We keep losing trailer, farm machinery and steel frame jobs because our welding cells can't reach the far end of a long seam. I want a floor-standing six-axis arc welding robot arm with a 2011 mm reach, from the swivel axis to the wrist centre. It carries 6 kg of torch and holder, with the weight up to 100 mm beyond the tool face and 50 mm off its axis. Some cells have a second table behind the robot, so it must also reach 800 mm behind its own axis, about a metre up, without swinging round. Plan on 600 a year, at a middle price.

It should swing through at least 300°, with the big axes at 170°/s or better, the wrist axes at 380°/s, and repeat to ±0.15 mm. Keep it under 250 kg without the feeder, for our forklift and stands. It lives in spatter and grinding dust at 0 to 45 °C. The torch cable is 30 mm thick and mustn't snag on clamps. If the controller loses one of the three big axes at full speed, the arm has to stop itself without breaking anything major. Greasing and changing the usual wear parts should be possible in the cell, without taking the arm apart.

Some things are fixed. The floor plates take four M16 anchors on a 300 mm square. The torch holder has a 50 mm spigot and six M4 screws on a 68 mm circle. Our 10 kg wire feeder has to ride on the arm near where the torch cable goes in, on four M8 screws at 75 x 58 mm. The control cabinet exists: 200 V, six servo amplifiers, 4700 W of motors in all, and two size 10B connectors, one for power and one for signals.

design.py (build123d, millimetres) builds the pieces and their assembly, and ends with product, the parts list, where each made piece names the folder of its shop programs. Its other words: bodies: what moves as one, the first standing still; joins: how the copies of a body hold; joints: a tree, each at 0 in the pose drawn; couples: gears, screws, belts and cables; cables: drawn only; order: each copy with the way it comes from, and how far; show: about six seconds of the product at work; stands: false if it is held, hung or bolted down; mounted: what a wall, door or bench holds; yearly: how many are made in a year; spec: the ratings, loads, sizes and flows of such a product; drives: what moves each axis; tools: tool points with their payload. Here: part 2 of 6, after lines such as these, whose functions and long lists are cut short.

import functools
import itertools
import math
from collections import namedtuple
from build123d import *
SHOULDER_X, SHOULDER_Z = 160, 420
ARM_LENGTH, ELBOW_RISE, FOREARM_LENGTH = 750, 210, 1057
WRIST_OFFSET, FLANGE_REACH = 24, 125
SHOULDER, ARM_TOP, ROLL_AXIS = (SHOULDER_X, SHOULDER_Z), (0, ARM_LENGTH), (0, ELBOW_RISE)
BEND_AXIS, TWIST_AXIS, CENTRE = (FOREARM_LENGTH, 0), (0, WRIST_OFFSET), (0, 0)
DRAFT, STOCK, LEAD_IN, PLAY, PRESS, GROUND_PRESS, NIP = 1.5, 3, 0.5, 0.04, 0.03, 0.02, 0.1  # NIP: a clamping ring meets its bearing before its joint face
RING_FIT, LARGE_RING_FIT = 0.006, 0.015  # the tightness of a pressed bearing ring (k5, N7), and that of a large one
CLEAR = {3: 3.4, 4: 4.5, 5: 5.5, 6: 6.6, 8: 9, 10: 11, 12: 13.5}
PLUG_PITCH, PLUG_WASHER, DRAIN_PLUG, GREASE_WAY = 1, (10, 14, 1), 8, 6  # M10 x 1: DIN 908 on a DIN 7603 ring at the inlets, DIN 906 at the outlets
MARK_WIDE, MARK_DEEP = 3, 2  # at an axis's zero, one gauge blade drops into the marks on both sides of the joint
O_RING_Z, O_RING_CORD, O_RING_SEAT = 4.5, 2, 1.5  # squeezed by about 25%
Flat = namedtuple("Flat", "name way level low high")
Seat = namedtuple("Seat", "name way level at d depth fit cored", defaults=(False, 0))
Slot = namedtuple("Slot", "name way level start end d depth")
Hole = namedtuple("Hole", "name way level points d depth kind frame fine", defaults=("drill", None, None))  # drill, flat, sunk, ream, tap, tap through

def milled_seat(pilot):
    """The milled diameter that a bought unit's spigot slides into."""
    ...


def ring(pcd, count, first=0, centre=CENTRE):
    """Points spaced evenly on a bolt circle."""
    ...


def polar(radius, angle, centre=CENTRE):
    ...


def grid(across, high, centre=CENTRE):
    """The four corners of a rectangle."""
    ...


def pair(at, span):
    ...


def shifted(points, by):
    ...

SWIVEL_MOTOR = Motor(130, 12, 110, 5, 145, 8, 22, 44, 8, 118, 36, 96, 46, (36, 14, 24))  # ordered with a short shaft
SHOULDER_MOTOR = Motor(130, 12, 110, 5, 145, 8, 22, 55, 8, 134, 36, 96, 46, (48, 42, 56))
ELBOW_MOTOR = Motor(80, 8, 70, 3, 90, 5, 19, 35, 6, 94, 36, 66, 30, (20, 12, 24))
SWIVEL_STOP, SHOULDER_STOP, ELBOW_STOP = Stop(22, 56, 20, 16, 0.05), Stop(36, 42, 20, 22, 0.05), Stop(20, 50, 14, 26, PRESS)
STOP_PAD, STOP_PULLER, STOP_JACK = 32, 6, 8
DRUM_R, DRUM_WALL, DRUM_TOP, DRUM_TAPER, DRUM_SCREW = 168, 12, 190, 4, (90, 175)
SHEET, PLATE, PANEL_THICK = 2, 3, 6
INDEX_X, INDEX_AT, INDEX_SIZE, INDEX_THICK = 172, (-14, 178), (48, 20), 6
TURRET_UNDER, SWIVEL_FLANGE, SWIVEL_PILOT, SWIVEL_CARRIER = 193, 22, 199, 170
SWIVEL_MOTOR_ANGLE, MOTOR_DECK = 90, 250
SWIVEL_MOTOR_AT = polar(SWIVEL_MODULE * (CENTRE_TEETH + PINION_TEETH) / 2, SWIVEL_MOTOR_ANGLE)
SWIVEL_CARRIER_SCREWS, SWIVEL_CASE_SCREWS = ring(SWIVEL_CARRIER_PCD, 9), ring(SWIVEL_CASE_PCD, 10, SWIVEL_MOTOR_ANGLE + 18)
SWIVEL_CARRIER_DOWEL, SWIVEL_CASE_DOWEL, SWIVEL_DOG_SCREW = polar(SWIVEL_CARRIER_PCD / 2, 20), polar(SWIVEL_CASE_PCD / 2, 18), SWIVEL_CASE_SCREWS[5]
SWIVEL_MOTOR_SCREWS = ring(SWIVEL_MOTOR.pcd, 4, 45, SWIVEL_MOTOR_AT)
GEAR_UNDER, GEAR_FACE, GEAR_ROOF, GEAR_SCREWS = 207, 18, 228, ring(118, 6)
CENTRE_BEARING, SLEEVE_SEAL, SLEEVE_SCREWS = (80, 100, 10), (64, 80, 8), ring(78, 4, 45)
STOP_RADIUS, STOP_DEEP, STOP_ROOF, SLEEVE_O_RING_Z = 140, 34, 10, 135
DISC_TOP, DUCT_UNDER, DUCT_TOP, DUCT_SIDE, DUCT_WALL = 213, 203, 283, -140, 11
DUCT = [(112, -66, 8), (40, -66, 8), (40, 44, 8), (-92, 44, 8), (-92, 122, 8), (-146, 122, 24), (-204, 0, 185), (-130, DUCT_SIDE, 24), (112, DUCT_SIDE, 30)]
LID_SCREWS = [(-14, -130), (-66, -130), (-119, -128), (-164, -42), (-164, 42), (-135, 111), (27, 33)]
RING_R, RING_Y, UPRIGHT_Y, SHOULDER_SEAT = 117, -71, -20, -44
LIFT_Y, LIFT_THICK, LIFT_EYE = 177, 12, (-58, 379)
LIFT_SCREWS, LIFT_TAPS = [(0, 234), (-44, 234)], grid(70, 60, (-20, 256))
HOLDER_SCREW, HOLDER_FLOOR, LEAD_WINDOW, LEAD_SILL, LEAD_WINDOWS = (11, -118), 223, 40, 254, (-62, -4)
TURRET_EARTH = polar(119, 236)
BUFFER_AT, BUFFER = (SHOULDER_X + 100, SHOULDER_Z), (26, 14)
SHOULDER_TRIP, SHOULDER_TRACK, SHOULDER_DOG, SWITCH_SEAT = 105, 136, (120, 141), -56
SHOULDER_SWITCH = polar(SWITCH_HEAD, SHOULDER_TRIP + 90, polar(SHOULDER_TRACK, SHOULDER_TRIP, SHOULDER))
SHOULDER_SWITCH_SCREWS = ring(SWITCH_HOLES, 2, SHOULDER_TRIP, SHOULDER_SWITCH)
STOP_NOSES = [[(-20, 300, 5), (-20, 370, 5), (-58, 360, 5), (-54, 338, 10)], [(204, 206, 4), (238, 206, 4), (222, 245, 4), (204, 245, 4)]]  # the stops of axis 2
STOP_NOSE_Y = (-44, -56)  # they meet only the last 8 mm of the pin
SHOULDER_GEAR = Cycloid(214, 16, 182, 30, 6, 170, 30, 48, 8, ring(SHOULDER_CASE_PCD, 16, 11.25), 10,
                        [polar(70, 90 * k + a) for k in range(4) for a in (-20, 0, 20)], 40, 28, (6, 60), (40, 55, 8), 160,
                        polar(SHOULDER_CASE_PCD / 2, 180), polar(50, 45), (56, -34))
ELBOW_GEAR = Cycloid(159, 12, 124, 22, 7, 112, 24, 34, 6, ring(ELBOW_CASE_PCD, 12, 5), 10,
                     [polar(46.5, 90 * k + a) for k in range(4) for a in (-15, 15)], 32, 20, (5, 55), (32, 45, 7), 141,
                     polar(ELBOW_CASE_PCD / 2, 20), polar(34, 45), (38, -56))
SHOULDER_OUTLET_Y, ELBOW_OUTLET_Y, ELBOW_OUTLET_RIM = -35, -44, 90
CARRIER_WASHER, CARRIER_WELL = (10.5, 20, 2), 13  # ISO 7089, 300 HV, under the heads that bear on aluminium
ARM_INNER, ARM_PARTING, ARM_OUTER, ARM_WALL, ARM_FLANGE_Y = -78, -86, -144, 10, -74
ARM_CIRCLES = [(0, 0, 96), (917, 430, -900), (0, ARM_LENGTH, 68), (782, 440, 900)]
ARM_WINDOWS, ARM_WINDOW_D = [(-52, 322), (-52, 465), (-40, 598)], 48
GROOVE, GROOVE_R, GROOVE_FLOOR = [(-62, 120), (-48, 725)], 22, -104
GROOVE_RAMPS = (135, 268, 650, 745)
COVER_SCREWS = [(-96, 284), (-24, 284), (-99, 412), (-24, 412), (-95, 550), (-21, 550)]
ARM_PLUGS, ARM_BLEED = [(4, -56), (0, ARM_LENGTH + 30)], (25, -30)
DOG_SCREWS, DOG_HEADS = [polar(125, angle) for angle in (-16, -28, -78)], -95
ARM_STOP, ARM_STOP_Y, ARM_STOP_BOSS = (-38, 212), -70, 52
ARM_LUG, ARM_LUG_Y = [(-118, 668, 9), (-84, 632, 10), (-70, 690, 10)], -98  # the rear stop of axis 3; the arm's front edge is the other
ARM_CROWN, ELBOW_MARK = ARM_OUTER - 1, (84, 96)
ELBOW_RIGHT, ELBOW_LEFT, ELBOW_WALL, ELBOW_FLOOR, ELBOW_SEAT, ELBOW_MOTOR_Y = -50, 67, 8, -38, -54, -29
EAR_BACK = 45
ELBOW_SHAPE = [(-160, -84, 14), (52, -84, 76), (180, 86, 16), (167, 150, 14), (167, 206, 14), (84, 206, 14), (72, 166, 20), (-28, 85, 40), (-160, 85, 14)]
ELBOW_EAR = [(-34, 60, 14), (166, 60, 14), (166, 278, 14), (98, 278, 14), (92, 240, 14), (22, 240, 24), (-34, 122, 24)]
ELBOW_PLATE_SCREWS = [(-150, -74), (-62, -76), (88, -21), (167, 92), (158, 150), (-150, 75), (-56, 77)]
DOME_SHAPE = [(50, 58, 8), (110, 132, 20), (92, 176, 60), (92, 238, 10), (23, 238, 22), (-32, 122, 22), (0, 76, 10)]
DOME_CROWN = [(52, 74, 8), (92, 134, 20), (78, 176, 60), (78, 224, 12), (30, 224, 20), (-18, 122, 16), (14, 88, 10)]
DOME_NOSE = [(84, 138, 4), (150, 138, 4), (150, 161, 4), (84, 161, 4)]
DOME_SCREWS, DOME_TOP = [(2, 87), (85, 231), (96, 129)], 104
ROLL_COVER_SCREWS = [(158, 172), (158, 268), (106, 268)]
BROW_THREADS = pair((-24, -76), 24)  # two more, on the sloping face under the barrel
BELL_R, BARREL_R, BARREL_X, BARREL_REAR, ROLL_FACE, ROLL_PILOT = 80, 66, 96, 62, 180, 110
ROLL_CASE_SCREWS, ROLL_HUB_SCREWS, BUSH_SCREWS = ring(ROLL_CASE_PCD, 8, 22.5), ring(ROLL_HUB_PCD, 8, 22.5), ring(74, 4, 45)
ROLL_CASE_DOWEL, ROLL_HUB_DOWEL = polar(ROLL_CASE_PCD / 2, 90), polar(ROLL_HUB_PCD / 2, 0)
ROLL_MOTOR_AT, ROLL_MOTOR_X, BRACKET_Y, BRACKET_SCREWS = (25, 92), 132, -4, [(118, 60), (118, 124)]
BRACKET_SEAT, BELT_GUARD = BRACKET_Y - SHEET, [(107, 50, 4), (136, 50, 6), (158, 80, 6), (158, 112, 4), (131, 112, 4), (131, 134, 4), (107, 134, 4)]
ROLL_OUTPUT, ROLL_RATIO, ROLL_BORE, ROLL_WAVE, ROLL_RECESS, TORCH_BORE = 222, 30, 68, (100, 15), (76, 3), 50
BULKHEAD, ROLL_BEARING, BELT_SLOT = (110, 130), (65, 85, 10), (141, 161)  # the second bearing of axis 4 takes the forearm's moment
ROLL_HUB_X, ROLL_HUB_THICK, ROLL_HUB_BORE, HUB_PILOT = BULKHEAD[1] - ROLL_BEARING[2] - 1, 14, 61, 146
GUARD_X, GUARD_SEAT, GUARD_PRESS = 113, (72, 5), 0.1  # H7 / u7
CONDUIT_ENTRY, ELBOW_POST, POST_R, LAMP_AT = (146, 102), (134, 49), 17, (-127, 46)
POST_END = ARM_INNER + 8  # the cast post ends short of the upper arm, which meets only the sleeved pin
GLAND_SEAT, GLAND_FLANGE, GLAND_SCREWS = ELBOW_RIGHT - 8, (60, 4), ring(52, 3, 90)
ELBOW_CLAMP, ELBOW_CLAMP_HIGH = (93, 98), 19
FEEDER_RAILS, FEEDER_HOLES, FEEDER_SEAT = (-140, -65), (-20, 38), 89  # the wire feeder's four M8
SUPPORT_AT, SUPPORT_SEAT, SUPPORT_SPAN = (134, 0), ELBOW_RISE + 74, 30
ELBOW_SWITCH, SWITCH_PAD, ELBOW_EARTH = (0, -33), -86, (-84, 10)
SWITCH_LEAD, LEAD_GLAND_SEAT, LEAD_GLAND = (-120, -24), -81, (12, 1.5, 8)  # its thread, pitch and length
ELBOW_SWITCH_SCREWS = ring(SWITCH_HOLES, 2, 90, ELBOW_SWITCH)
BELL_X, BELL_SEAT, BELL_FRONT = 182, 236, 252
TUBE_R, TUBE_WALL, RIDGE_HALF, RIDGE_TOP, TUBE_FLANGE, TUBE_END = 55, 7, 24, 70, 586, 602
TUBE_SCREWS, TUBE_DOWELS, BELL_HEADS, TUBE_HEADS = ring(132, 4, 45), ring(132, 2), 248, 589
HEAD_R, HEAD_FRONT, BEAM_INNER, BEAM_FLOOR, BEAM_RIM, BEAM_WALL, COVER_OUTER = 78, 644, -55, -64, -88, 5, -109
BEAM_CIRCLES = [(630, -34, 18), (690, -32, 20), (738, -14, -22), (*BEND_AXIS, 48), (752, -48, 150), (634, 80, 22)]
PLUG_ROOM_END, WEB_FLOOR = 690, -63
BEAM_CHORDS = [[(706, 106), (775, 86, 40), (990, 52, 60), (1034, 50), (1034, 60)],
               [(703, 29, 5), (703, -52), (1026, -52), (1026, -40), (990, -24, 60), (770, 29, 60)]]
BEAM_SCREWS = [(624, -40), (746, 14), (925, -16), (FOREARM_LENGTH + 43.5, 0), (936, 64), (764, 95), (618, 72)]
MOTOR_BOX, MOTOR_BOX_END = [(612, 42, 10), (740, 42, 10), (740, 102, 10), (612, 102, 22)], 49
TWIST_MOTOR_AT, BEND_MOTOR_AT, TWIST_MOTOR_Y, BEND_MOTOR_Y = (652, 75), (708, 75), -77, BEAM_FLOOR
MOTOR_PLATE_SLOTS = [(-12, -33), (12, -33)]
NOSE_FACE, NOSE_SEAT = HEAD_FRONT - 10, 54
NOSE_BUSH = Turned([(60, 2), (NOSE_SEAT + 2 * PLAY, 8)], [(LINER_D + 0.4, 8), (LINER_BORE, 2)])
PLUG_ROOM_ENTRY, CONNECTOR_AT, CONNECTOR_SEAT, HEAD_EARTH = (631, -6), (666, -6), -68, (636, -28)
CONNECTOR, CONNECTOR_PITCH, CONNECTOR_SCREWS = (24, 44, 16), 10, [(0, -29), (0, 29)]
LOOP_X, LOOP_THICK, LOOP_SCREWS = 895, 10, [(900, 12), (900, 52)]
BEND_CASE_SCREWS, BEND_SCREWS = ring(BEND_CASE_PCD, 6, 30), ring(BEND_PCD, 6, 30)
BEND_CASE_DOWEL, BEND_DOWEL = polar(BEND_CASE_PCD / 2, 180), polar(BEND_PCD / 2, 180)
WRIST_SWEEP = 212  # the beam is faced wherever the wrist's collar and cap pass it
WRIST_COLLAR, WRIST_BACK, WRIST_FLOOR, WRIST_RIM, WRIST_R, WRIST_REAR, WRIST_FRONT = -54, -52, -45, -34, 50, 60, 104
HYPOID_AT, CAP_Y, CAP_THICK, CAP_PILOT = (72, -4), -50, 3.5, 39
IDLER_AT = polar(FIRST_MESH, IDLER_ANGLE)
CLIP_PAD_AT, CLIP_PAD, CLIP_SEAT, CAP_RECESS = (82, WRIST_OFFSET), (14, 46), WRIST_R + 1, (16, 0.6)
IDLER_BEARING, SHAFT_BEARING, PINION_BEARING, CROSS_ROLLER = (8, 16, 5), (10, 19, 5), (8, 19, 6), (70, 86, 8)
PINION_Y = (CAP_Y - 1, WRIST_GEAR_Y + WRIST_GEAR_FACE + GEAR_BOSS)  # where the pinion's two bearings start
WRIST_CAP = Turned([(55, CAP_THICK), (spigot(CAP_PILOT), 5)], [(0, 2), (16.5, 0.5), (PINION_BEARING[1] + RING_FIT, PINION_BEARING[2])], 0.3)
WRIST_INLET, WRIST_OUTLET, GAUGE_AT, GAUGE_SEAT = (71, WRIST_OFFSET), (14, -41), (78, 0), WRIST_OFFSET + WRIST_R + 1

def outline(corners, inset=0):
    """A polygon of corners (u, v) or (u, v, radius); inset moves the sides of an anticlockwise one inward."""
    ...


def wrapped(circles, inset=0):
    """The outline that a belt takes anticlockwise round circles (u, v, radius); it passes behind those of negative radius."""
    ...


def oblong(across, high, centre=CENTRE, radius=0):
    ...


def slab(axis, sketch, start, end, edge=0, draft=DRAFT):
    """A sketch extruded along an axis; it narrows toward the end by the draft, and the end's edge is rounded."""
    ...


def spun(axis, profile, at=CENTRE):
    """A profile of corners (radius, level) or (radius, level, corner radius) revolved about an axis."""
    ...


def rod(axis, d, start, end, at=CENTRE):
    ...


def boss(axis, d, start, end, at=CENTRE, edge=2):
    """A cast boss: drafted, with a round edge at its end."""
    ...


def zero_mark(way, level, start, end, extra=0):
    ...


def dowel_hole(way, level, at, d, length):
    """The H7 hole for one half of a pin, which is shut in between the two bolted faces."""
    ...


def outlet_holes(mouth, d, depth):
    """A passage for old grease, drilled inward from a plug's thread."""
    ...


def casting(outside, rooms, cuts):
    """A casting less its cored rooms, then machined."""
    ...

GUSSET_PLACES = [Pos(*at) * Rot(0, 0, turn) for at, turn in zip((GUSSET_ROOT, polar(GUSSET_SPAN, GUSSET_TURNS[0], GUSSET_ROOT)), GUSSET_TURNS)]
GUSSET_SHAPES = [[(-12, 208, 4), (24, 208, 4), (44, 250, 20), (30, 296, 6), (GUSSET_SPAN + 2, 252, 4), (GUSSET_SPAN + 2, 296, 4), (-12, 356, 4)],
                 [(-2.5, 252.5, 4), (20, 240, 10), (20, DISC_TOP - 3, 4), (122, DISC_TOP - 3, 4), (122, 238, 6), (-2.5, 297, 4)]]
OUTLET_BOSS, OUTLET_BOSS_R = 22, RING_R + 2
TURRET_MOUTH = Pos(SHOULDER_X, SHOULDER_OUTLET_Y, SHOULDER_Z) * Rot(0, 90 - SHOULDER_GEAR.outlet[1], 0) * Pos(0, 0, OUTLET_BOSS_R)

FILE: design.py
@functools.cache
def turret_outside():
    with BuildPart() as body:
        add(spun("z", [(0, TURRET_UNDER - STOCK), (DRUM_R, TURRET_UNDER - STOCK), (DRUM_R - 1, DISC_TOP, 4), (136, DISC_TOP, 5), (130, 223, 5),
                       (108, 223, 6), (104, MOTOR_DECK - 4, 6), (52, MOTOR_DECK - 4), (50, MOTOR_DECK + STOCK), (0, MOTOR_DECK + STOCK)]))
        add(slab("z", oblong(136, 136, SWIVEL_MOTOR_AT, 14), DUCT_UNDER, MOTOR_DECK + STOCK))
        add(slab("z", outline(DUCT), DUCT_UNDER, DUCT_TOP))
        add(slab("y", oblong(116, 44, (-16, 226), 5), 160, LIFT_Y + STOCK))
        for lug in ([(120, 40, 6), (172, 66, 10), (160, 120, 14), (104, 172, 14), (60, 130, 6)], [(90, -139, 6), (128, -139, 12), (150, -92, 10), (90, -70, 6)]):
            add(slab("z", outline(lug), DUCT_UNDER + 3, 230 if lug[0][1] > 0 else 220, 4))  # fork lugs
        add(spun("y", [(0, RING_Y), (RING_R, RING_Y), (RING_R - 1, UPRIGHT_Y - 3, 10), (0, UPRIGHT_Y - 3)], SHOULDER))
        add(slab("y", oblong(134, 134, SHOULDER, 14), UPRIGHT_Y - 8, UPRIGHT_Y + STOCK))
        add(slab("y", outline([(36, DUCT_UNDER + 2, 6), (214, DUCT_UNDER + 2, 8), (218, 300, 60), (258, 380, 6), (50, 420, 6)]), -66, UPRIGHT_Y - 6, 5))
        add(slab("y", outline([(-36, 240, 5), (60, 240, 5), (60, 440, 5), (-30, 372, 12)]), -62, -46, 3))  # rear web
        for place, shape in zip(GUSSET_PLACES, GUSSET_SHAPES):
            add(place * slab("y", outline(shape), 9, -9, 3))
        add(slab("z", oblong(30, 40, (SHOULDER_X, -46), 4), SHOULDER_Z + RING_R - 6, 556, 3))  # lug for the zero mark of axis 2
        for nose in STOP_NOSES:
            add(slab("y", outline(nose), *STOP_NOSE_Y, 2))
        add(boss("z", 40, DISC_TOP - 2, TURRET_UNDER + STOP_DEEP + STOP_ROOF, (STOP_RADIUS, 0), 4))
        add(slab("y", wrapped([(*polar(-45, SHOULDER_TRIP, SHOULDER_SWITCH), 14), (*SHOULDER_SWITCH_SCREWS[0], 8)]), SWITCH_SEAT - 10, SWITCH_SEAT + STOCK))  # ear for the switch
        add(boss("y", 28, UPRIGHT_Y - 10, UPRIGHT_Y + STOCK, BUFFER_AT))
        add(TURRET_MOUTH * boss("z", OUTLET_BOSS, -12, 0))
    return body.part


@functools.cache
def turret_rooms():
    with BuildPart() as duct:
        add(slab("z", outline(DUCT, DUCT_WALL + 1), DISC_TOP + 2, DUCT_TOP + 20, draft=0))
        add(spun("z", [(0, DUCT_UNDER), (136, DUCT_UNDER), (130, 223, 5), (108, 223, 6), (104, MOTOR_DECK - 4, 6), (52, MOTOR_DECK - 4), (50, MOTOR_DECK + STOCK),
                       (0, MOTOR_DECK + STOCK)]), mode=Mode.SUBTRACT)
        add(slab("y", outline([(-36, 230), (60, 230), (60, 320), (-36, 320)]), -62, -46, draft=0), mode=Mode.SUBTRACT)
        for at in LID_SCREWS:
            add(rod("z", 16, DISC_TOP, DUCT_TOP + 30, at), mode=Mode.SUBTRACT)
    with BuildPart() as rooms:
        add(duct.part)
        add(slab("y", oblong(LEAD_WINDOW, 44, (LEAD_WINDOWS[0], LEAD_SILL + 22), 8), 22, 50, draft=0))  # way out for the leads of motor 1
        add(slab("x", oblong(LEAD_WINDOW, 44, (LEAD_WINDOWS[1], LEAD_SILL + 22), 8), 12, 48, draft=0))  # and for those of motor 2
        add(spun("z", [(0, 170), (93, 170), (93, GEAR_ROOF, 2), (37, GEAR_ROOF), (34, MOTOR_DECK - 2), (34, MOTOR_DECK + 10), (0, MOTOR_DECK + 10)]))
        add(spun("y", [(0, RING_Y - 20), (110, RING_Y - 20), (110, SHOULDER_SEAT - 4, 2), (20, SHOULDER_SEAT - 4), (20, UPRIGHT_Y + 20), (0, UPRIGHT_Y + 20)], SHOULDER))
        add(slab("y", outline([(70, 232, 10), (160, 232, 10), (160, 290, 10), (70, 318, 10)]), -80, -42, 6, draft=0))  # lightening pocket under the ring
    return rooms.part


TURRET_PLUG = polar(72, 200)
TURRET_DRAINS = Hole("drains", "+z", DISC_TOP + 2, [polar(143, angle) for angle in (-54, 150, 190, 230)], CLEAR[6], 26)
TURRET_OUTLET = outlet_holes(TURRET_MOUTH, 9, OUTLET_BOSS_R - SHOULDER_GEAR.outlet[0])
TURRET_CUTS = [
    TURRET_DRAINS, *TURRET_OUTLET,
    Flat("underside", "-z", TURRET_UNDER, (-DRUM_R - 4, -DRUM_R - 4), (DRUM_R + 4, DRUM_R + 4)),
    Seat("reducer pilot", "-z", TURRET_UNDER, CENTRE, SWIVEL_PILOT, 9, True, 186),
    Seat("bearing seat", "-z", GEAR_ROOF, CENTRE, CENTRE_BEARING[1] + LARGE_RING_FIT, CENTRE_BEARING[2], True, 68),
    Seat("bearing relief", "-z", GEAR_ROOF + CENTRE_BEARING[2], CENTRE, 93, 1, cored=68),
    Seat("seal seat", "-z", GEAR_ROOF + CENTRE_BEARING[2] + 1, CENTRE, SLEEVE_SEAL[1], SLEEVE_SEAL[2] + 1, True, 68),
    Hole("case screws", "-z", TURRET_UNDER, SWIVEL_CASE_SCREWS, 10, 21.5, "tap"),
    dowel_hole("-z", TURRET_UNDER, SWIVEL_CASE_DOWEL, 6, 16),
    Seat("stop pin seat", "-z", TURRET_UNDER, (STOP_RADIUS, 0), SWIVEL_STOP.seat, STOP_DEEP, True),
    Hole("jacking thread", "-z", TURRET_UNDER + STOP_DEEP, [(STOP_RADIUS, 0)], STOP_JACK, STOP_ROOF + 1, "tap through"),  # a screw here pushes a bent pin out
    zero_mark("-z", TURRET_UNDER, (DRUM_R - 6, INDEX_AT[0]), (DRUM_R + 3, INDEX_AT[0])),
    Seat("motor pad", "+z", MOTOR_DECK + STOCK + 1, SWIVEL_MOTOR_AT, 112, STOCK + 1),
    Flat("motor pad", "+z", MOTOR_DECK, (SWIVEL_MOTOR_AT[0] - 70, SWIVEL_MOTOR_AT[1] - 65.5), (SWIVEL_MOTOR_AT[0] + 70, SWIVEL_MOTOR_AT[1] + 70)),
    Seat("motor pilot", "+z", MOTOR_DECK, SWIVEL_MOTOR_AT, SWIVEL_MOTOR.pilot, 6, True),
    Seat("pinion room", "+z", MOTOR_DECK - 6, SWIVEL_MOTOR_AT, 52, 40),
    Hole("clamp and earth screws", "+z", HOLDER_FLOOR, [HOLDER_SCREW, TURRET_EARTH], 5, 10, "tap"),
    Hole("motor screws", "+z", MOTOR_DECK, SWIVEL_MOTOR_SCREWS, 8, 15, "tap"),
    Hole("lid screws", "+z", DUCT_TOP, LID_SCREWS, 5, 10, "tap"),
    Hole("grease plug seat", "+z", MOTOR_DECK - 3, [TURRET_PLUG], 18, 2, "flat"),
    Hole("grease plug", "+z", MOTOR_DECK - 5, [TURRET_PLUG], 10, 18, "tap through", fine=PLUG_PITCH),
    Seat("carrier pilot", "-y", SHOULDER_SEAT - 4, SHOULDER, SHOULDER_GEAR.carrier, 4, True, 40),
    Seat("O-ring seat", "-y", SHOULDER_SEAT, SHOULDER, SHOULDER_GEAR.hub + 14, O_RING_SEAT, cored=40),
    Seat("input bore", "-y", SHOULDER_SEAT + O_RING_SEAT, SHOULDER, 46, 6, True, 40),
    dowel_hole("-y", SHOULDER_SEAT, *shifted([SHOULDER_GEAR.dowel], SHOULDER), 8, 20),
    Hole("grease way", "-y", SHOULDER_SEAT, [polar(*SHOULDER_GEAR.outlet, SHOULDER)], GREASE_WAY, SHOULDER_OUTLET_Y - SHOULDER_SEAT),
    zero_mark("-y", -66, (SHOULDER_X, SHOULDER_Z + RING_R + 4), (SHOULDER_X, SHOULDER_Z + RING_R + 22), 0.5),
    Flat("motor face", "+y", UPRIGHT_Y, (SHOULDER_X - 96, SHOULDER_Z - 69), (SHOULDER_X + 118, SHOULDER_Z + 110)),
    Seat("motor pilot", "+y", UPRIGHT_Y, SHOULDER, SHOULDER_MOTOR.pilot, 6, True, 40),
    Seat("seal seat", "+y", UPRIGHT_Y - 6, SHOULDER, SHOULDER_GEAR.seal[1], 12, True, 40),
    Hole("carrier screw heads", "+y", UPRIGHT_Y + STOCK, shifted(SHOULDER_GEAR.holes, SHOULDER), 17.5, 11 + STOCK, "flat"),
    Hole("carrier screws", "+y", UPRIGHT_Y - 11, shifted(SHOULDER_GEAR.holes, SHOULDER), CLEAR[10], 14),
    Hole("motor screws", "+y", UPRIGHT_Y, ring(SHOULDER_MOTOR.pcd, 4, 45, SHOULDER), 8, 15, "tap"),
    Seat("switch seat", "+y", SWITCH_SEAT + STOCK + 1, SHOULDER_SWITCH, 42, STOCK + 1),
    Hole("switch screws", "+y", SWITCH_SEAT, SHOULDER_SWITCH_SCREWS, 4, 11, "tap through"),
    Hole("buffer screw", "+y", UPRIGHT_Y, [BUFFER_AT], 6, 12, "tap"),
    Flat("lifting plate pad", "+y", LIFT_Y, (-92, 198), (72, 256)),
    Hole("lifting plate screws", "+y", LIFT_Y, LIFT_SCREWS, 8, 15, "tap")]


def make_turret():
    return casting(turret_outside(), turret_rooms(), TURRET_CUTS)


def groove(wall=0):
    """The conduit's groove in the upper arm, which runs out at both ends; with a wall, the metal round it."""
    a, b, c, d = GROOVE_RAMPS
    floor, top = GROOVE_FLOOR + wall, ARM_OUTER - 4
    with BuildPart() as body:
        add(slab("y", wrapped([(*at, GROOVE_R + wall) for at in GROOVE]), top, floor + 1, 8 + wall))
        add(slab("x", outline([(top, a - 3 * wall), (floor, b - wall, 80), (floor, c + wall, 80), (top, d + 3 * wall)]), -120, 0, draft=0), mode=Mode.INTERSECT)
    return body.part


ARM_RECESSES = [[(22, 104, 14), (6, 150, 12)], [(-76, 78, 10), (-80, 104, 9)]]
ARM_BOSSES = [(-106, 162), (54, 172), (-108, 590), (24, 566)]


@functools.cache
def arm_outside():
    with BuildPart() as body:
        add(slab("y", wrapped(ARM_CIRCLES), ARM_PARTING, ARM_OUTER, 10))
        add(slab("y", wrapped(ARM_CIRCLES), ARM_PARTING, ARM_INNER, 4))
        add(spun("y", [(0, ARM_FLANGE_Y + STOCK), (122.5, ARM_FLANGE_Y + STOCK), (123, ARM_PARTING), (122.5, -91, 3), (113, -92, 2), (112, -104, 4), (104, -107, 3),
                       (102, -127, 12), (82, ARM_CROWN - 2, 12), (0, ARM_CROWN - 2)]))
        add(spun("y", [(0, ARM_INNER + STOCK), (80.5, ARM_INNER + STOCK), (81, ARM_PARTING), (80.5, -102, 4), (73, -106, 4), (71, -130, 12), (54, ARM_CROWN - 2, 12),
                       (0, ARM_CROWN - 2)], ARM_TOP))
        for end, edge in ((ARM_LUG_Y, 3), (ARM_INNER, 3)):
            add(slab("y", wrapped(ARM_LUG), ARM_PARTING, end, edge))
        for end, edge in ((ARM_PARTING - 6, 3), (ARM_INNER + STOCK, 0)):  # nose for the zero mark of axis 3
            add(slab("y", wrapped([(72, ARM_LENGTH, 8), (ELBOW_MARK[1] - 8, ARM_LENGTH, 6)]), ARM_PARTING, end, edge))
        for end, edge in ((DOG_HEADS - 2, 2), (ARM_FLANGE_Y + STOCK, 0)):  # pads for the overrun dog
            add(slab("y", wrapped([(*at, 8) for at in DOG_SCREWS[:2]]), ARM_PARTING, end, edge))
            add(boss("y", 16, ARM_PARTING, end, DOG_SCREWS[2], edge))
        for at in ARM_BOSSES:
            add(boss("y", 24, ARM_PARTING, ARM_OUTER + 6, at, 5))  # clamping bosses
            add(boss("y", 24, ARM_PARTING, ARM_INNER + 1, at))
        add(boss("y", ARM_STOP_BOSS, ARM_INNER - 2, ARM_STOP_Y + 2, ARM_STOP, 3))
        add(groove(), mode=Mode.SUBTRACT)
        for recess in ARM_RECESSES:
            add(slab("y", wrapped(recess), ARM_OUTER - 3, ARM_OUTER + 22, 6, draft=4), mode=Mode.SUBTRACT)
    return body.part

@functools.cache
def arm_rooms():
    with BuildPart() as hollow:
        add(slab("y", wrapped(ARM_CIRCLES, ARM_WALL), ARM_INNER - ARM_WALL, ARM_OUTER + ARM_WALL, 5))
        add(slab("y", outline([(-130, 104), (130, 104), (130, 664), (-130, 664)]), ARM_INNER, ARM_OUTER, draft=0), mode=Mode.INTERSECT)
        for recess in ARM_RECESSES:
            add(slab("y", wrapped(recess, -7), ARM_OUTER - 3, ARM_OUTER + 28, 10, draft=4), mode=Mode.SUBTRACT)
    with BuildPart() as rooms:
        add(hollow.part)
        for at in ARM_WINDOWS:
            add(spun("y", [(0, ARM_INNER - 14), (ARM_WINDOW_D / 2, ARM_INNER - 14), (ARM_WINDOW_D / 2, ARM_INNER - 4), (ARM_WINDOW_D / 2 + 5, ARM_INNER + 1),
                           (ARM_WINDOW_D / 2 + 4, ARM_INNER + 24), (0, ARM_INNER + 24)], at))
        for gear, face, at in ((SHOULDER_GEAR, ARM_FLANGE_Y, CENTRE), (ELBOW_GEAR, ARM_INNER, ARM_TOP)):
            r = gear.pilot / 2 - STOCK
            add(spun("y", [(0, face + 24), (r - 1, face + 24), (r, face + STOCK), (r, ARM_OUTER + 22, 10), (r - 14, ARM_OUTER + 8, 10), (0, ARM_OUTER + 8)], at))
        add(groove(6), mode=Mode.SUBTRACT)
        add(boss("y", ARM_STOP_BOSS, ARM_INNER - 2, ARM_STOP_Y - SHOULDER_STOP.shank - 6, ARM_STOP, 4), mode=Mode.SUBTRACT)
    return rooms.part


ARM_CLAMPING = Hole("clamping holes", "+y", ARM_INNER + 1, ARM_BOSSES, CLEAR[8], ARM_INNER - ARM_OUTER + 2)
ARM_CUTS = [
    ARM_CLAMPING,
    Flat("shoulder face", "+y", ARM_FLANGE_Y, (-130, -136), (136, 130)),
    Flat("elbow face", "+y", ARM_INNER, (-86, ARM_LENGTH - 86), (ELBOW_MARK[1] + 2, ARM_LENGTH + 86)),
    Seat("shoulder pilot", "+y", ARM_FLANGE_Y, CENTRE, milled_seat(SHOULDER_GEAR.pilot), SHOULDER_GEAR.pilot_deep + 2, True, SHOULDER_GEAR.pilot - 8),
    Seat("elbow pilot", "+y", ARM_INNER, ARM_TOP, milled_seat(ELBOW_GEAR.pilot), ELBOW_GEAR.pilot_deep + 2, True, ELBOW_GEAR.pilot - 8),
    Hole("shoulder case screws", "+y", ARM_FLANGE_Y, SHOULDER_GEAR.case_holes, 8, 21.5, "tap"),
    Hole("elbow case screws", "+y", ARM_INNER, shifted(ELBOW_GEAR.case_holes, ARM_TOP), 6, 16, "tap"),
    dowel_hole("+y", ARM_FLANGE_Y, SHOULDER_GEAR.case_dowel, 6, 16),
    dowel_hole("+y", ARM_INNER, *shifted([ELBOW_GEAR.case_dowel], ARM_TOP), 6, 16),
    zero_mark("+y", ARM_FLANGE_Y, (0, 112), (0, 126)),
    zero_mark("+y", ARM_INNER, *[(x, ARM_LENGTH) for x in ELBOW_MARK]),
    Hole("stop seat", "+y", ARM_STOP_Y + 2, [ARM_STOP], SHOULDER_STOP.seat + 4, 2, "flat"),
    Seat("stop pin seat", "+y", ARM_STOP_Y, ARM_STOP, SHOULDER_STOP.seat, SHOULDER_STOP.shank, True),
    Hole("dog screws", "+y", ARM_FLANGE_Y, DOG_SCREWS, CLEAR[4], ARM_FLANGE_Y - DOG_HEADS + 3),
    Flat("shoulder crown", "-y", ARM_CROWN, *grid(176, 176)[::2]),
    Flat("elbow crown", "-y", ARM_CROWN, *grid(120, 120, ARM_TOP)[::2]),
    Hole("cover screws", "-y", ARM_OUTER, COVER_SCREWS, 5, 11, "tap through"),
    Hole("grease plug seats", "-y", ARM_OUTER - 2, ARM_PLUGS, 16, 3, "flat"),
    Hole("grease plugs", "-y", ARM_OUTER + 1, ARM_PLUGS, 10, 8, "tap through", fine=PLUG_PITCH),
    Hole("air bleed", "-y", ARM_CROWN, [ARM_BLEED], 5, 10, "tap through"),
    Hole("dog screw seats", "-y", DOG_HEADS - 2, DOG_SCREWS, 8.5, 2, "flat")]


def make_upper_arm():
    return casting(arm_outside(), arm_rooms(), ARM_CUTS)


ELBOW_MOUTH = Pos(0, ELBOW_OUTLET_Y, 0) * Rot(0, 90 - ELBOW_GEAR.outlet[1], 0) * Pos(0, 0, ELBOW_OUTLET_RIM)
BROW_FOOT, BROW_TOP = (Vector(x, ELBOW_LEFT + STOCK, z) for x, z, _ in ELBOW_SHAPE[2:4])
ELBOW_BROW = Plane(BROW_FOOT, x_dir=BROW_FOOT - BROW_TOP, z_dir=(BROW_FOOT - BROW_TOP).cross(Vector(0, 1, 0))).location * Rot(1, 0, 0)


@functools.cache
def elbow_outside():
    rim = ELBOW_LEFT + STOCK
    with BuildPart() as body:
        add(slab("y", outline(ELBOW_SHAPE), rim, ELBOW_RIGHT, 8, draft=1))
        add(slab("y", outline(ELBOW_EAR), rim, EAR_BACK, 6, draft=1))
        add(spun("x", [(0, BARREL_REAR - STOCK), (47, BARREL_REAR - STOCK), (48, BARREL_X, 4), (BARREL_R, BARREL_X, 8), (BARREL_R, ROLL_FACE - 26, 4),
                       (BARREL_R + 5, ROLL_FACE - 21, 4), (BARREL_R + 5, ROLL_FACE - 9, 2), (BELL_R, ROLL_FACE - 9, 2), (BELL_R, ROLL_FACE + STOCK), (0, ROLL_FACE + STOCK)], ROLL_AXIS))
        add(slab("z", oblong(56, 44, SUPPORT_AT, 6), ELBOW_RISE + 55, SUPPORT_SEAT + STOCK, 3))  # pad for the wire conduit's support
        for x in FEEDER_RAILS:
            add(slab("y", oblong(26, 16, (x, FEEDER_SEAT - 4.2), 3), rim, ELBOW_FLOOR + 2, 2, draft=1))
        add(boss("y", 128, ELBOW_RIGHT + 4, ELBOW_SEAT - 4 - STOCK))
        add(boss("y", GLAND_FLANGE[0] + 3, ELBOW_RIGHT + 10, GLAND_SEAT - STOCK, CONDUIT_ENTRY))
        add(spun("y", [(0, 7), (POST_R, 7, 14), (POST_R, POST_END - STOCK), (0, POST_END - STOCK)], ELBOW_POST))
        add(slab("z", oblong(36, 32, ELBOW_SWITCH, 5), -72, SWITCH_PAD - STOCK))
        add(ELBOW_MOUTH * boss("z", 18, -11, 0))
    return body.part


@functools.cache
def elbow_rooms():
    floor, rim, (rear, front) = ELBOW_FLOOR, ELBOW_LEFT + STOCK, BULKHEAD
    with BuildPart() as rooms:
        add(slab("y", outline(ELBOW_SHAPE, ELBOW_WALL), rim, floor, 6, draft=1))
        add(slab("y", outline(ELBOW_EAR, ELBOW_WALL + 1), rim, EAR_BACK + 6, 4, draft=1))
        add(spun("x", [(0, rear - 4), (BARREL_R, rear - 4, 4), (BARREL_R, ROLL_FACE), (0, ROLL_FACE)], ROLL_AXIS), mode=Mode.SUBTRACT)  # the barrel's wall
        add(spun("x", [(0, BARREL_REAR - 24), (27, BARREL_REAR - 24), (27, BARREL_REAR + 10), (37, BARREL_REAR + 14, 3), (38, rear, 3), (33, rear), (33, front + STOCK),
                       (BARREL_R - 8, front + STOCK, 4), (BARREL_R - 8, ROLL_FACE - 20, 3), (52, ROLL_FACE - 16), (52, ROLL_FACE + 24), (0, ROLL_FACE + 24)], ROLL_AXIS))
        add(slab("z", outline([(BELT_SLOT[0], -32, 8), (BELT_SLOT[1] - 1, -32, 8), (BELT_SLOT[1] - 1, 50, 8), (BELT_SLOT[0], 50, 8)]), 132, ELBOW_RISE - 20, draft=0))
        add(slab("y", oblong(28, 60, (143, ELBOW_RISE), 10), EAR_BACK - 2, rim, draft=0))  # window to the pulley of axis 4
        add(boss("y", 120, floor - 2, ELBOW_MOTOR_Y + STOCK), mode=Mode.SUBTRACT)
        add(boss("y", 38, floor - 2, POST_END + ELBOW_STOP.shank + 8, ELBOW_POST, 6), mode=Mode.SUBTRACT)
        for at in BRACKET_SCREWS + [ELBOW_EARTH]:
            add(boss("y", 18, floor - 2, BRACKET_SEAT + STOCK, at), mode=Mode.SUBTRACT)
        for at in ELBOW_PLATE_SCREWS + ROLL_COVER_SCREWS + DOME_SCREWS[1:2]:
            add(boss("y", 15, rim, ELBOW_LEFT - 18, at, 5), mode=Mode.SUBTRACT)
        for at in itertools.product(FEEDER_RAILS, FEEDER_HOLES):
            add(boss("z", 22, FEEDER_SEAT - 8, FEEDER_SEAT - 25, at, 5), mode=Mode.SUBTRACT)
        add(slab("z", oblong(20, 32, ELBOW_SWITCH, 5), -80, -67), mode=Mode.SUBTRACT)
        add(rod("y", 30, ELBOW_SEAT - 24, ELBOW_MOTOR_Y + 10))
        add(rod("y", 32, ELBOW_RIGHT - 20, floor + 6, CONDUIT_ENTRY))
    return rooms.part


LAMP_HOLE = Hole("lamp hole", "-y", ELBOW_RIGHT, [LAMP_AT], 12.5, ELBOW_FLOOR - ELBOW_RIGHT + 1)
ELBOW_OUTLET = outlet_holes(ELBOW_MOUTH, GREASE_WAY, ELBOW_OUTLET_RIM - ELBOW_GEAR.outlet[0])
BROW_HOLES = Hole("clip threads", "+z", 0, BROW_THREADS, 4, ELBOW_WALL + 1, "tap through", ELBOW_BROW)
ELBOW_CUTS = [
    LAMP_HOLE, *ELBOW_OUTLET, BROW_HOLES,
    Flat("cover face", "+y", ELBOW_LEFT, (-164, -88), (ROLL_FACE - 11, 282)),
    Flat("cover face", "+y", ELBOW_LEFT, (ROLL_FACE - 11, 40), (184, 160)),
    Seat("motor face", "+y", ELBOW_MOTOR_Y + STOCK + 1, CENTRE, 122, STOCK + 1, cored=30),
    Seat("motor pilot", "+y", ELBOW_MOTOR_Y, CENTRE, ELBOW_MOTOR.pilot, 4, True, 30),
    Seat("seal seat", "+y", ELBOW_MOTOR_Y - 4, CENTRE, ELBOW_GEAR.seal[1], 11, True, 30),
    Hole("carrier screw heads", "+y", ELBOW_MOTOR_Y, ELBOW_GEAR.holes, CARRIER_WASHER[1] + 1, CARRIER_WELL, "flat"),
    Hole("bracket seats", "+y", BRACKET_SEAT + STOCK + 1, BRACKET_SCREWS + [ELBOW_EARTH], 20, STOCK + 1, "flat"),
    Hole("motor screws", "+y", ELBOW_MOTOR_Y, ring(ELBOW_MOTOR.pcd, 4, 45), 5, 14, "tap"),
    Hole("bracket and earth screws", "+y", BRACKET_SEAT, BRACKET_SCREWS + [ELBOW_EARTH], 5, 11, "tap"),
    Hole("clamp screw", "+y", ELBOW_FLOOR, [ELBOW_CLAMP], 5, 8.5, "tap"),
    Hole("cover screws", "+y", ELBOW_LEFT, ELBOW_PLATE_SCREWS + ROLL_COVER_SCREWS + DOME_SCREWS[1:2], 4, 10.5, "tap"),
    Seat("reducer boss", "-y", ELBOW_SEAT - 5 - STOCK, CENTRE, 134, STOCK + 1, cored=30),
    Seat("carrier pilot", "-y", ELBOW_SEAT - 4, CENTRE, ELBOW_GEAR.carrier, 4, True, 30),
    Seat("O-ring seat", "-y", ELBOW_SEAT, CENTRE, ELBOW_GEAR.hub + 14, O_RING_SEAT, cored=30),
    Seat("input bore", "-y", ELBOW_SEAT + O_RING_SEAT, CENTRE, 37, 10, True, 30),
    Hole("carrier screws", "-y", ELBOW_SEAT, ELBOW_GEAR.holes, CLEAR[ELBOW_GEAR.screw], 15),
    dowel_hole("-y", ELBOW_SEAT, ELBOW_GEAR.dowel, 8, 20),
    Hole("grease way", "-y", ELBOW_SEAT, [polar(*ELBOW_GEAR.outlet)], GREASE_WAY, ELBOW_OUTLET_Y - ELBOW_SEAT),
    zero_mark("-y", ELBOW_RIGHT, *[(x, 0) for x in ELBOW_MARK]),
    Seat("conduit boss", "-y", GLAND_SEAT - STOCK - 1, CONDUIT_ENTRY, GLAND_FLANGE[0] + 5, STOCK + 1, cored=32),
    Seat("conduit entry", "-y", GLAND_SEAT, CONDUIT_ENTRY, 40, ELBOW_FLOOR - GLAND_SEAT + 1, True, 32),
    Hole("gland screws", "-y", GLAND_SEAT, shifted(GLAND_SCREWS, CONDUIT_ENTRY), 4, 10, "tap"),
    Seat("post end", "-y", POST_END - STOCK - 1, ELBOW_POST, 2 * POST_R + 4, STOCK + 1),
    Seat("stop pin seat", "-y", POST_END, ELBOW_POST, ELBOW_STOP.seat, ELBOW_STOP.shank, True),
    Flat("reducer face", "+x", ROLL_FACE, (-84, ELBOW_RISE - 84), (84, ELBOW_RISE + 84)),
    Seat("reducer pilot", "+x", ROLL_FACE, ROLL_AXIS, ROLL_PILOT, 20, True, 104),
    Seat("bulkhead face", "+x", BULKHEAD[1] + STOCK + 1, ROLL_AXIS, ROLL_BEARING[1] + 12, STOCK + 1, cored=66),
    Seat("bearing seat", "+x", BULKHEAD[1], ROLL_AXIS, ROLL_BEARING[1] - LARGE_RING_FIT, ROLL_BEARING[2], True, 66),
    Seat("bearing relief", "+x", BULKHEAD[1] - ROLL_BEARING[2], ROLL_AXIS, ROLL_BEARING[1] - 5, 2, cored=66),
    Seat("sleeve seat", "+x", GUARD_X + GUARD_SEAT[1], ROLL_AXIS, *GUARD_SEAT, True, 66),
    Hole("case screws", "+x", ROLL_FACE, shifted(ROLL_CASE_SCREWS, ROLL_AXIS), 5, 15, "tap"),
    dowel_hole("+x", ROLL_FACE, *shifted([ROLL_CASE_DOWEL], ROLL_AXIS), 6, 16),
    zero_mark("+x", ROLL_FACE, (0, ELBOW_RISE + BELL_R - 6), (0, ELBOW_RISE + BELL_R + 3)),
    Seat("bush face", "-x", BARREL_REAR - STOCK - 1, ROLL_AXIS, 88, STOCK + 1, cored=54),
    Seat("bush bore", "-x", BARREL_REAR, ROLL_AXIS, 60, 13, cored=54),
    Hole("bush screws", "-x", BARREL_REAR, shifted(BUSH_SCREWS, ROLL_AXIS), 4, 8, "tap"),
    Flat("switch pad", "-z", SWITCH_PAD, *grid(44, 40, ELBOW_SWITCH)[::2]),
    Hole("switch screws", "-z", SWITCH_PAD, ELBOW_SWITCH_SCREWS, 4, 12, "tap"),
    Hole("gland seat", "-z", LEAD_GLAND_SEAT - STOCK, [SWITCH_LEAD], 20, STOCK, "flat"),
    Hole("switch lead", "-z", LEAD_GLAND_SEAT, [SWITCH_LEAD], LEAD_GLAND[0], ELBOW_WALL, "tap through", fine=LEAD_GLAND[1]),
    *[Flat("feeder rail", "+z", FEEDER_SEAT, (x - 15, ELBOW_FLOOR), (x + 15, ELBOW_LEFT + 2)) for x in FEEDER_RAILS],
    Hole("feeder threads", "+z", FEEDER_SEAT, list(itertools.product(FEEDER_RAILS, FEEDER_HOLES)), 8, 16, "tap"),
    Flat("support pad", "+z", SUPPORT_SEAT, *grid(60, 48, SUPPORT_AT)[::2]),
    Hole("support threads", "+z", SUPPORT_SEAT, pair(SUPPORT_AT, SUPPORT_SPAN), 6, 10, "tap")]


def make_elbow_housing():
    return casting(elbow_outside(), elbow_rooms(), ELBOW_CUTS)


DOME_FOOT = ELBOW_LEFT + PLATE


@functools.cache
def dome_outside():
    with BuildPart() as body:
        add(slab("y", outline(DOME_SHAPE), DOME_FOOT - 2, DOME_FOOT + 18, 4, draft=3))
        add(slab("y", outline(DOME_CROWN), DOME_FOOT + 10, DOME_TOP, 6, draft=3))
        add(slab("y", outline(DOME_NOSE), DOME_FOOT - 2, DOME_FOOT + 16, 2, draft=3))
    return body.part


@functools.cache
def dome_rooms():
    with BuildPart() as rooms:
        add(slab("y", outline(DOME_SHAPE, 4), DOME_FOOT - 2, DOME_FOOT + 14, 2, draft=3))
        add(slab("y", outline(DOME_CROWN, 4), DOME_FOOT + 10, DOME_TOP - 4, 3, draft=3))
        add(slab("y", outline(DOME_NOSE, 4), DOME_FOOT - 2, DOME_FOOT + 12, 1, draft=3))
        for at in DOME_SCREWS:
            add(boss("y", 19, DOME_FOOT + 18, DOME_FOOT - 3, at, 0), mode=Mode.SUBTRACT)
    return rooms.part


DOME_CUTS = [
    Flat("joint face", "-y", DOME_FOOT, (-36, 54), (154, 242)),
    Hole("screws", "-y", DOME_FOOT, DOME_SCREWS, CLEAR[4], 10),
    Hole("screw wells", "+y", DOME_TOP, DOME_SCREWS, 8.5, DOME_TOP - DOME_FOOT - 8, "flat")]


def make_elbow_dome():
    return casting(dome_outside(), dome_rooms(), DOME_CUTS)


def tube_ridge(inset, start, end):
    return slab("x", outline([(-RIDGE_HALF - 8, 30, 8), (RIDGE_HALF + 8, 30, 8), (RIDGE_HALF - 2, RIDGE_TOP, 16), (2 - RIDGE_HALF, RIDGE_TOP, 16)], inset), start, end, draft=0)


@functools.cache
def tube_outside():
    with BuildPart() as body:
        add(spun("x", [(0, BELL_X - STOCK), (BELL_R, BELL_X - STOCK), (BELL_R - 1.5, BELL_FRONT - 2, 5), (TUBE_R, BELL_FRONT + 2, 8), (TUBE_R, TUBE_FLANGE - 1, 8),
                       (BELL_R, TUBE_FLANGE + 1, 4), (BELL_R, TUBE_END + STOCK), (0, TUBE_END + STOCK)]))
        add(tube_ridge(0, BELL_FRONT - 6, TUBE_FLANGE + 4))  # hollow spine
        for side, end in itertools.product((-1, 1), (-22, 22)):  # gussets between the bell's screws
            corners = [(BELL_FRONT - 8, 46), (BELL_FRONT + 26, 46, 2), (BELL_FRONT + 24, 54, 6), (BELL_FRONT + 6, 73, 6), (BELL_FRONT - 8, 73)]
            add(slab("z", outline([(x, side * y, *radius) for x, y, *radius in corners]), 0, end, 1.5))
    return body.part


@functools.cache
def tube_rooms():
    bore = TUBE_R - TUBE_WALL
    with BuildPart() as rooms:
        add(spun("x", [(0, BELL_X - 40), (70, BELL_X - 40), (70, BELL_SEAT - STOCK, 3), (42, BELL_SEAT - STOCK, 3), (42, 266, 20), (bore, 290, 20), (bore, 550, 20),
                       (43, 572, 20), (43, TUBE_END + 40), (0, TUBE_END + 40)]))
        add(tube_ridge(TUBE_WALL, 290, TUBE_END + 40))
    return rooms.part


BOLT_SIDE = TUBE_SCREWS[0][0]
TUBE_CUTS = [
    Flat("bell rim", "-x", BELL_X, (-84, -84), (84, 84)),
    Seat("bell", "-x", BELL_X, CENTRE, 148, 44, cored=140),
    Seat("hub pilot", "-x", BELL_X + 44, CENTRE, HUB_PILOT, BELL_SEAT - BELL_X - 44, True, 84),
    Hole("hub screws", "-x", BELL_SEAT, TUBE_SCREWS, CLEAR[8], 17),
    dowel_hole("-x", BELL_SEAT, ROLL_HUB_DOWEL, 6, 16),
    zero_mark("-x", BELL_X, (0, BELL_R - 8), (0, BELL_R + 3)),
    Flat("head face", "+x", TUBE_END, (-84, -84), (84, 84)),
    Hole("head screws", "+x", TUBE_END, TUBE_SCREWS, CLEAR[8], 17),
    Hole("dowels", "+x", TUBE_END, TUBE_DOWELS, 6, 9, "ream"),
    *[Slot("screw seat", way, sign * BELL_R, (x, side * (BOLT_SIDE - 7)), (x, side * (BOLT_SIDE + 26)), 14, BELL_R - BOLT_SIDE + 7)
      for way, sign in (("+y", 1), ("-y", -1)) for x in (BELL_HEADS + 7, TUBE_HEADS - 7) for side in (-1, 1)]]


def make_forearm_tube():
    return casting(tube_outside(), tube_rooms(), TUBE_CUTS)


BEAM_RIBS, NOSE_BOSSES = [[(738, 24), (884, 30)], [(770, 86), (884, 68)]], [polar(37, angle) for angle in (-40, 40)]
WRIST_MOTORS, MOTOR_PAD_Z = [(BEND_MOTOR_AT, BEND_MOTOR_Y), (TWIST_MOTOR_AT, TWIST_MOTOR_Y)], BEND_MOTOR_AT[1] + MOTOR_PLATE_SLOTS[0][1]
SHELF = Pos(HEAD_FRONT - 10, 0, -66) * Rot(0, -9, 0)


@functools.cache
def head_outside():
    with BuildPart() as pad:  # stock for the face that the wrist turns beside
        add(slab("y", wrapped(BEAM_CIRCLES, 4), BEAM_INNER - 1, BEAM_INNER + STOCK))
        add(boss("y", WRIST_SWEEP - 4, BEAM_INNER - 1, BEAM_INNER + STOCK, BEND_AXIS, 0), mode=Mode.INTERSECT)
    with BuildPart() as body:
        add(pad.part)
        add(spun("x", [(0, TUBE_END - STOCK), (HEAD_R, TUBE_END - STOCK), (HEAD_R - 2, HEAD_FRONT, 20), (0, HEAD_FRONT)]))
        add(slab("y", wrapped(BEAM_CIRCLES), BEAM_RIM - STOCK, BEAM_INNER, 3, draft=1))
        add(slab("y", outline(MOTOR_BOX), BEAM_INNER - 6, MOTOR_BOX_END, 5, draft=0))
        add(slab("y", outline([(630, -64, 3), (888, -23, 3), (888, 0, 3), (630, 26, 3)]), BEAM_INNER - 7, BEAM_INNER + 1, draft=0))  # web under the beam
        add(SHELF * slab("z", outline([(-6, BEAM_INNER - 7, 3), (256, BEAM_INNER - 7, 3), (236, BEAM_INNER + 2, 20), (60, 8, 120), (-6, 16, 3)]), 0, 8, 2))
        for rib in BEAM_RIBS:
            add(slab("y", wrapped([(*at, 4) for at in rib]), BEAM_INNER - 2, BEAM_INNER + 6, 2))
        add(slab("x", wrapped([(-30, 76, 13), (16, 76, 13)]), 737, 743, 2))
        for at in NOSE_BOSSES:
            add(boss("x", 12, HEAD_FRONT - 2, HEAD_FRONT + 4, at))
    return body.part


def beam_bay(start, end):
    """The inside of the open beam between two places along the forearm."""
    with BuildSketch() as bay:
        add(wrapped(BEAM_CIRCLES, BEAM_WALL))
        for chord in BEAM_CHORDS:
            add(outline(chord), mode=Mode.SUBTRACT)
        add(oblong(end - start, 240, ((start + end) / 2, 0)), mode=Mode.INTERSECT)
    return bay.sketch


@functools.cache
def head_rooms():
    with BuildPart() as rooms:
        add(slab("y", beam_bay(TUBE_END, PLUG_ROOM_END), BEAM_RIM - STOCK, BEAM_FLOOR + 4, 2, draft=1))
        add(slab("y", beam_bay(PLUG_ROOM_END - 20, FOREARM_LENGTH + 50), BEAM_RIM - STOCK, WEB_FLOOR, 3, draft=1))
        add(boss("y", 96, BEAM_FLOOR + 5, BEAM_FLOOR - 2, BEND_AXIS, 0), mode=Mode.SUBTRACT)
        for (x, _), seat in WRIST_MOTORS:
            add(slab("y", oblong(46, 18, (x, MOTOR_PAD_Z), 5), BEAM_FLOOR + 5, seat - 2), mode=Mode.SUBTRACT)
        for at in shifted(CONNECTOR_SCREWS, CONNECTOR_AT):
            add(boss("y", 13, BEAM_FLOOR + 5, CONNECTOR_SEAT, at, 1), mode=Mode.SUBTRACT)
        for at in BEAM_SCREWS:
            add(boss("y", 10 if at[1] == 0 else 13, BEAM_FLOOR + 5, BEAM_RIM - STOCK - 1, at, 0), mode=Mode.SUBTRACT)
        add(slab("y", outline([(626, 53, 3), (735, 53, 4), (735, 97, 4), (626, 97, 3)]), BEAM_RIM, MOTOR_BOX_END - BEAM_WALL, draft=0))
        add(rod("y", 56, BEAM_FLOOR - 10, BEAM_INNER + 16, BEND_AXIS))
        add(spun("x", [(0, TUBE_END - 24), (48, TUBE_END - 24), (48, NOSE_FACE - 2, 8), (TORCH_BORE / 2, NOSE_FACE - 2), (TORCH_BORE / 2, HEAD_FRONT - 4),
                       (TORCH_BORE / 2 + 5, HEAD_FRONT + 1), (0, HEAD_FRONT + 1)]))
        add(slab("x", oblong(24, 26, (-41, PLUG_ROOM_ENTRY[1]), 8), TUBE_END - 24, NOSE_FACE - 2, draft=0))  # way for the leads to the plug room
    return rooms.part


BEAM_MARK = Hole("zero mark", "+z", BEAM_CIRCLES[3][2], [(FOREARM_LENGTH, BEAM_INNER - 4.5)], MARK_WIDE, 2 * MARK_DEEP)
NOSE_THREADS = Hole("clip threads", "+x", HEAD_FRONT + 4, NOSE_BOSSES, 5, 8, "tap")
HEAD_CUTS = [
    BEAM_MARK, NOSE_THREADS,
    Flat("cover face", "-y", BEAM_RIM, (608, -56), (1110, 106)),
    Seat("reducer face", "-y", BEAM_RIM, BEND_AXIS, 78, BEAM_FLOOR - BEAM_RIM, cored=56),
    Seat("reducer pilot", "-y", BEAM_FLOOR, BEND_AXIS, 62, 11, True, 56),
    *[Slot("motor plate seat", "-y", seat - 3, *pair((x, MOTOR_PAD_Z), 32), 22, 3) for (x, _), seat in WRIST_MOTORS],
    Hole("case screws", "-y", BEAM_FLOOR, shifted(BEND_CASE_SCREWS, BEND_AXIS), 3, 11 + STOCK, "tap through"),
    dowel_hole("-y", BEAM_FLOOR, *shifted([BEND_CASE_DOWEL], BEND_AXIS), 3, 8),
    *[Hole("motor plate screws", "-y", seat, shifted(MOTOR_PLATE_SLOTS, at), 4, 8, "tap") for at, seat in WRIST_MOTORS],
    Hole("lead hole", "-y", BEAM_FLOOR + 4, [PLUG_ROOM_ENTRY], 18, 24, "flat"),
    Hole("connector screws", "-y", CONNECTOR_SEAT, shifted(CONNECTOR_SCREWS, CONNECTOR_AT), 4, 8.5, "tap"),
    Hole("earth screw", "-y", BEAM_FLOOR + 4, [HEAD_EARTH], 5, 10, "tap"),
    Hole("cover screws", "-y", BEAM_RIM, BEAM_SCREWS, 4, 10, "tap"),
    Hole("loop screw seats", "-y", WEB_FLOOR - 1, LOOP_SCREWS, 9, BEAM_FLOOR + 6 - WEB_FLOOR, "flat"),
    Hole("loop screws", "-y", BEAM_FLOOR + 5, LOOP_SCREWS, CLEAR[4], 5),
    Seat("wrist face", "+y", BEAM_INNER + STOCK + 1, BEND_AXIS, WRIST_SWEEP, STOCK + 1, cored=56),
    Flat("tube face", "-x", TUBE_END, (-82, -82), (82, 82)),
    Seat("bush face", "-x", NOSE_FACE - 3, CENTRE, NOSE_BUSH.outside[0][0] + 2, 3, cored=TORCH_BORE),
    Seat("bush seat", "-x", NOSE_FACE, CENTRE, NOSE_SEAT, 10, True, TORCH_BORE),
    Hole("tube screws", "-x", TUBE_END, TUBE_SCREWS, 8, 15, "tap"),
    Hole("dowels", "-x", TUBE_END, TUBE_DOWELS, 6, 9, "ream")]


def make_forearm_head():
    return casting(head_outside(), head_rooms(), HEAD_CUTS)


@functools.cache
def belt_cover_outside():
    with BuildPart() as body:
        add(slab("y", wrapped(BEAM_CIRCLES), BEAM_RIM + 2, COVER_OUTER, 8, draft=4))
        add(slab("y", wrapped([(790, 47, 6), (1006, 9, 6)]), COVER_OUTER + 1, COVER_OUTER - 1.5, 1, draft=10))  # stiffening bead
        add(slab("y", outline([(590, -70), (730, -70), (730, 10), (590, 34)]), COVER_OUTER - 1, COVER_OUTER + 3, draft=20), mode=Mode.SUBTRACT)  # step over the plug room
    return body.part


@functools.cache
def belt_cover_rooms():
    with BuildPart() as rooms:
        add(slab("y", wrapped(BEAM_CIRCLES, 4), BEAM_RIM + 2, COVER_OUTER + 4, 4, draft=4))
        add(slab("y", outline([(590, -70), (734, -70), (734, 14), (590, 38)]), COVER_OUTER, COVER_OUTER + 7, draft=20), mode=Mode.SUBTRACT)
        for at in BEAM_SCREWS:
            add(boss("y", 16, COVER_OUTER, BEAM_RIM + 3, at, 0), mode=Mode.SUBTRACT)
    return rooms.part


BELT_COVER_CUTS = [
    Flat("joint face", "+y", BEAM_RIM, (608, -56), (1110, 106)),
    Hole("screws", "+y", BEAM_RIM, BEAM_SCREWS, CLEAR[4], 10),
    Hole("screw wells", "-y", COVER_OUTER - 1, BEAM_SCREWS, 8.5, BEAM_RIM - COVER_OUTER - 7, "flat")]


def make_belt_cover():
    return casting(belt_cover_outside(), belt_cover_rooms(), BELT_COVER_CUTS)


WRIST_ARM = [(0, 0, 44), (64, -28, 22), (92, -6, 10), (76, 38, 14)]

@functools.cache
def wrist_outside():
    with BuildPart() as body:
        add(slab("y", wrapped(WRIST_ARM), WRIST_RIM + 2, WRIST_BACK + 3, 3))
        add(boss("y", 80, WRIST_BACK + 5, WRIST_COLLAR - 2, edge=0))
        add(spun("x", [(0, WRIST_REAR), (WRIST_R - 2, WRIST_REAR, 4), (WRIST_R - 1, 88, 3), (WRIST_R, 90, 3), (WRIST_R, WRIST_FRONT + 2), (0, WRIST_FRONT + 2)], TWIST_AXIS))
        add(boss("y", WRIST_CAP.outside[0][0] + 2, WRIST_RIM - 1, CAP_Y - 2, HYPOID_AT, 0))
        add(slab("y", outline([(WRIST_REAR, -31, 7), (96, -31, 22), (96, 6, 7), (WRIST_REAR, 6, 7)]), WRIST_RIM - 2, -2, 5))
        for at in ring(2 * WRIST_R - 5, 2, 45, TWIST_AXIS):
            add(boss("x", 14, WRIST_FRONT + 2, 78, at, 4))
        add(slab("z", oblong(24, 30, GAUGE_AT, 4), WRIST_OFFSET + 42, GAUGE_SEAT + 2, 2))  # pad for the torch gauge
        add(slab("y", oblong(*CLIP_PAD, CLIP_PAD_AT, 5), 42, CLIP_SEAT + 2))
    return body.part


@functools.cache
def wrist_rooms():
    with BuildPart() as rooms:
        add(slab("y", wrapped([(0, 0, 22), (*IDLER_AT, 21)]), WRIST_RIM + 2, WRIST_FLOOR + 2, 1))
        add(spun("x", [(0, WRIST_REAR - 8), (24, WRIST_REAR - 8), (24, 69), (30, 69, 3), (30, 80), (36, 80, 3), (37, WRIST_FRONT + 20), (0, WRIST_FRONT + 20)], TWIST_AXIS))
    return rooms.part


PINION_SHOULDER = PINION_Y[1] + PINION_BEARING[2]
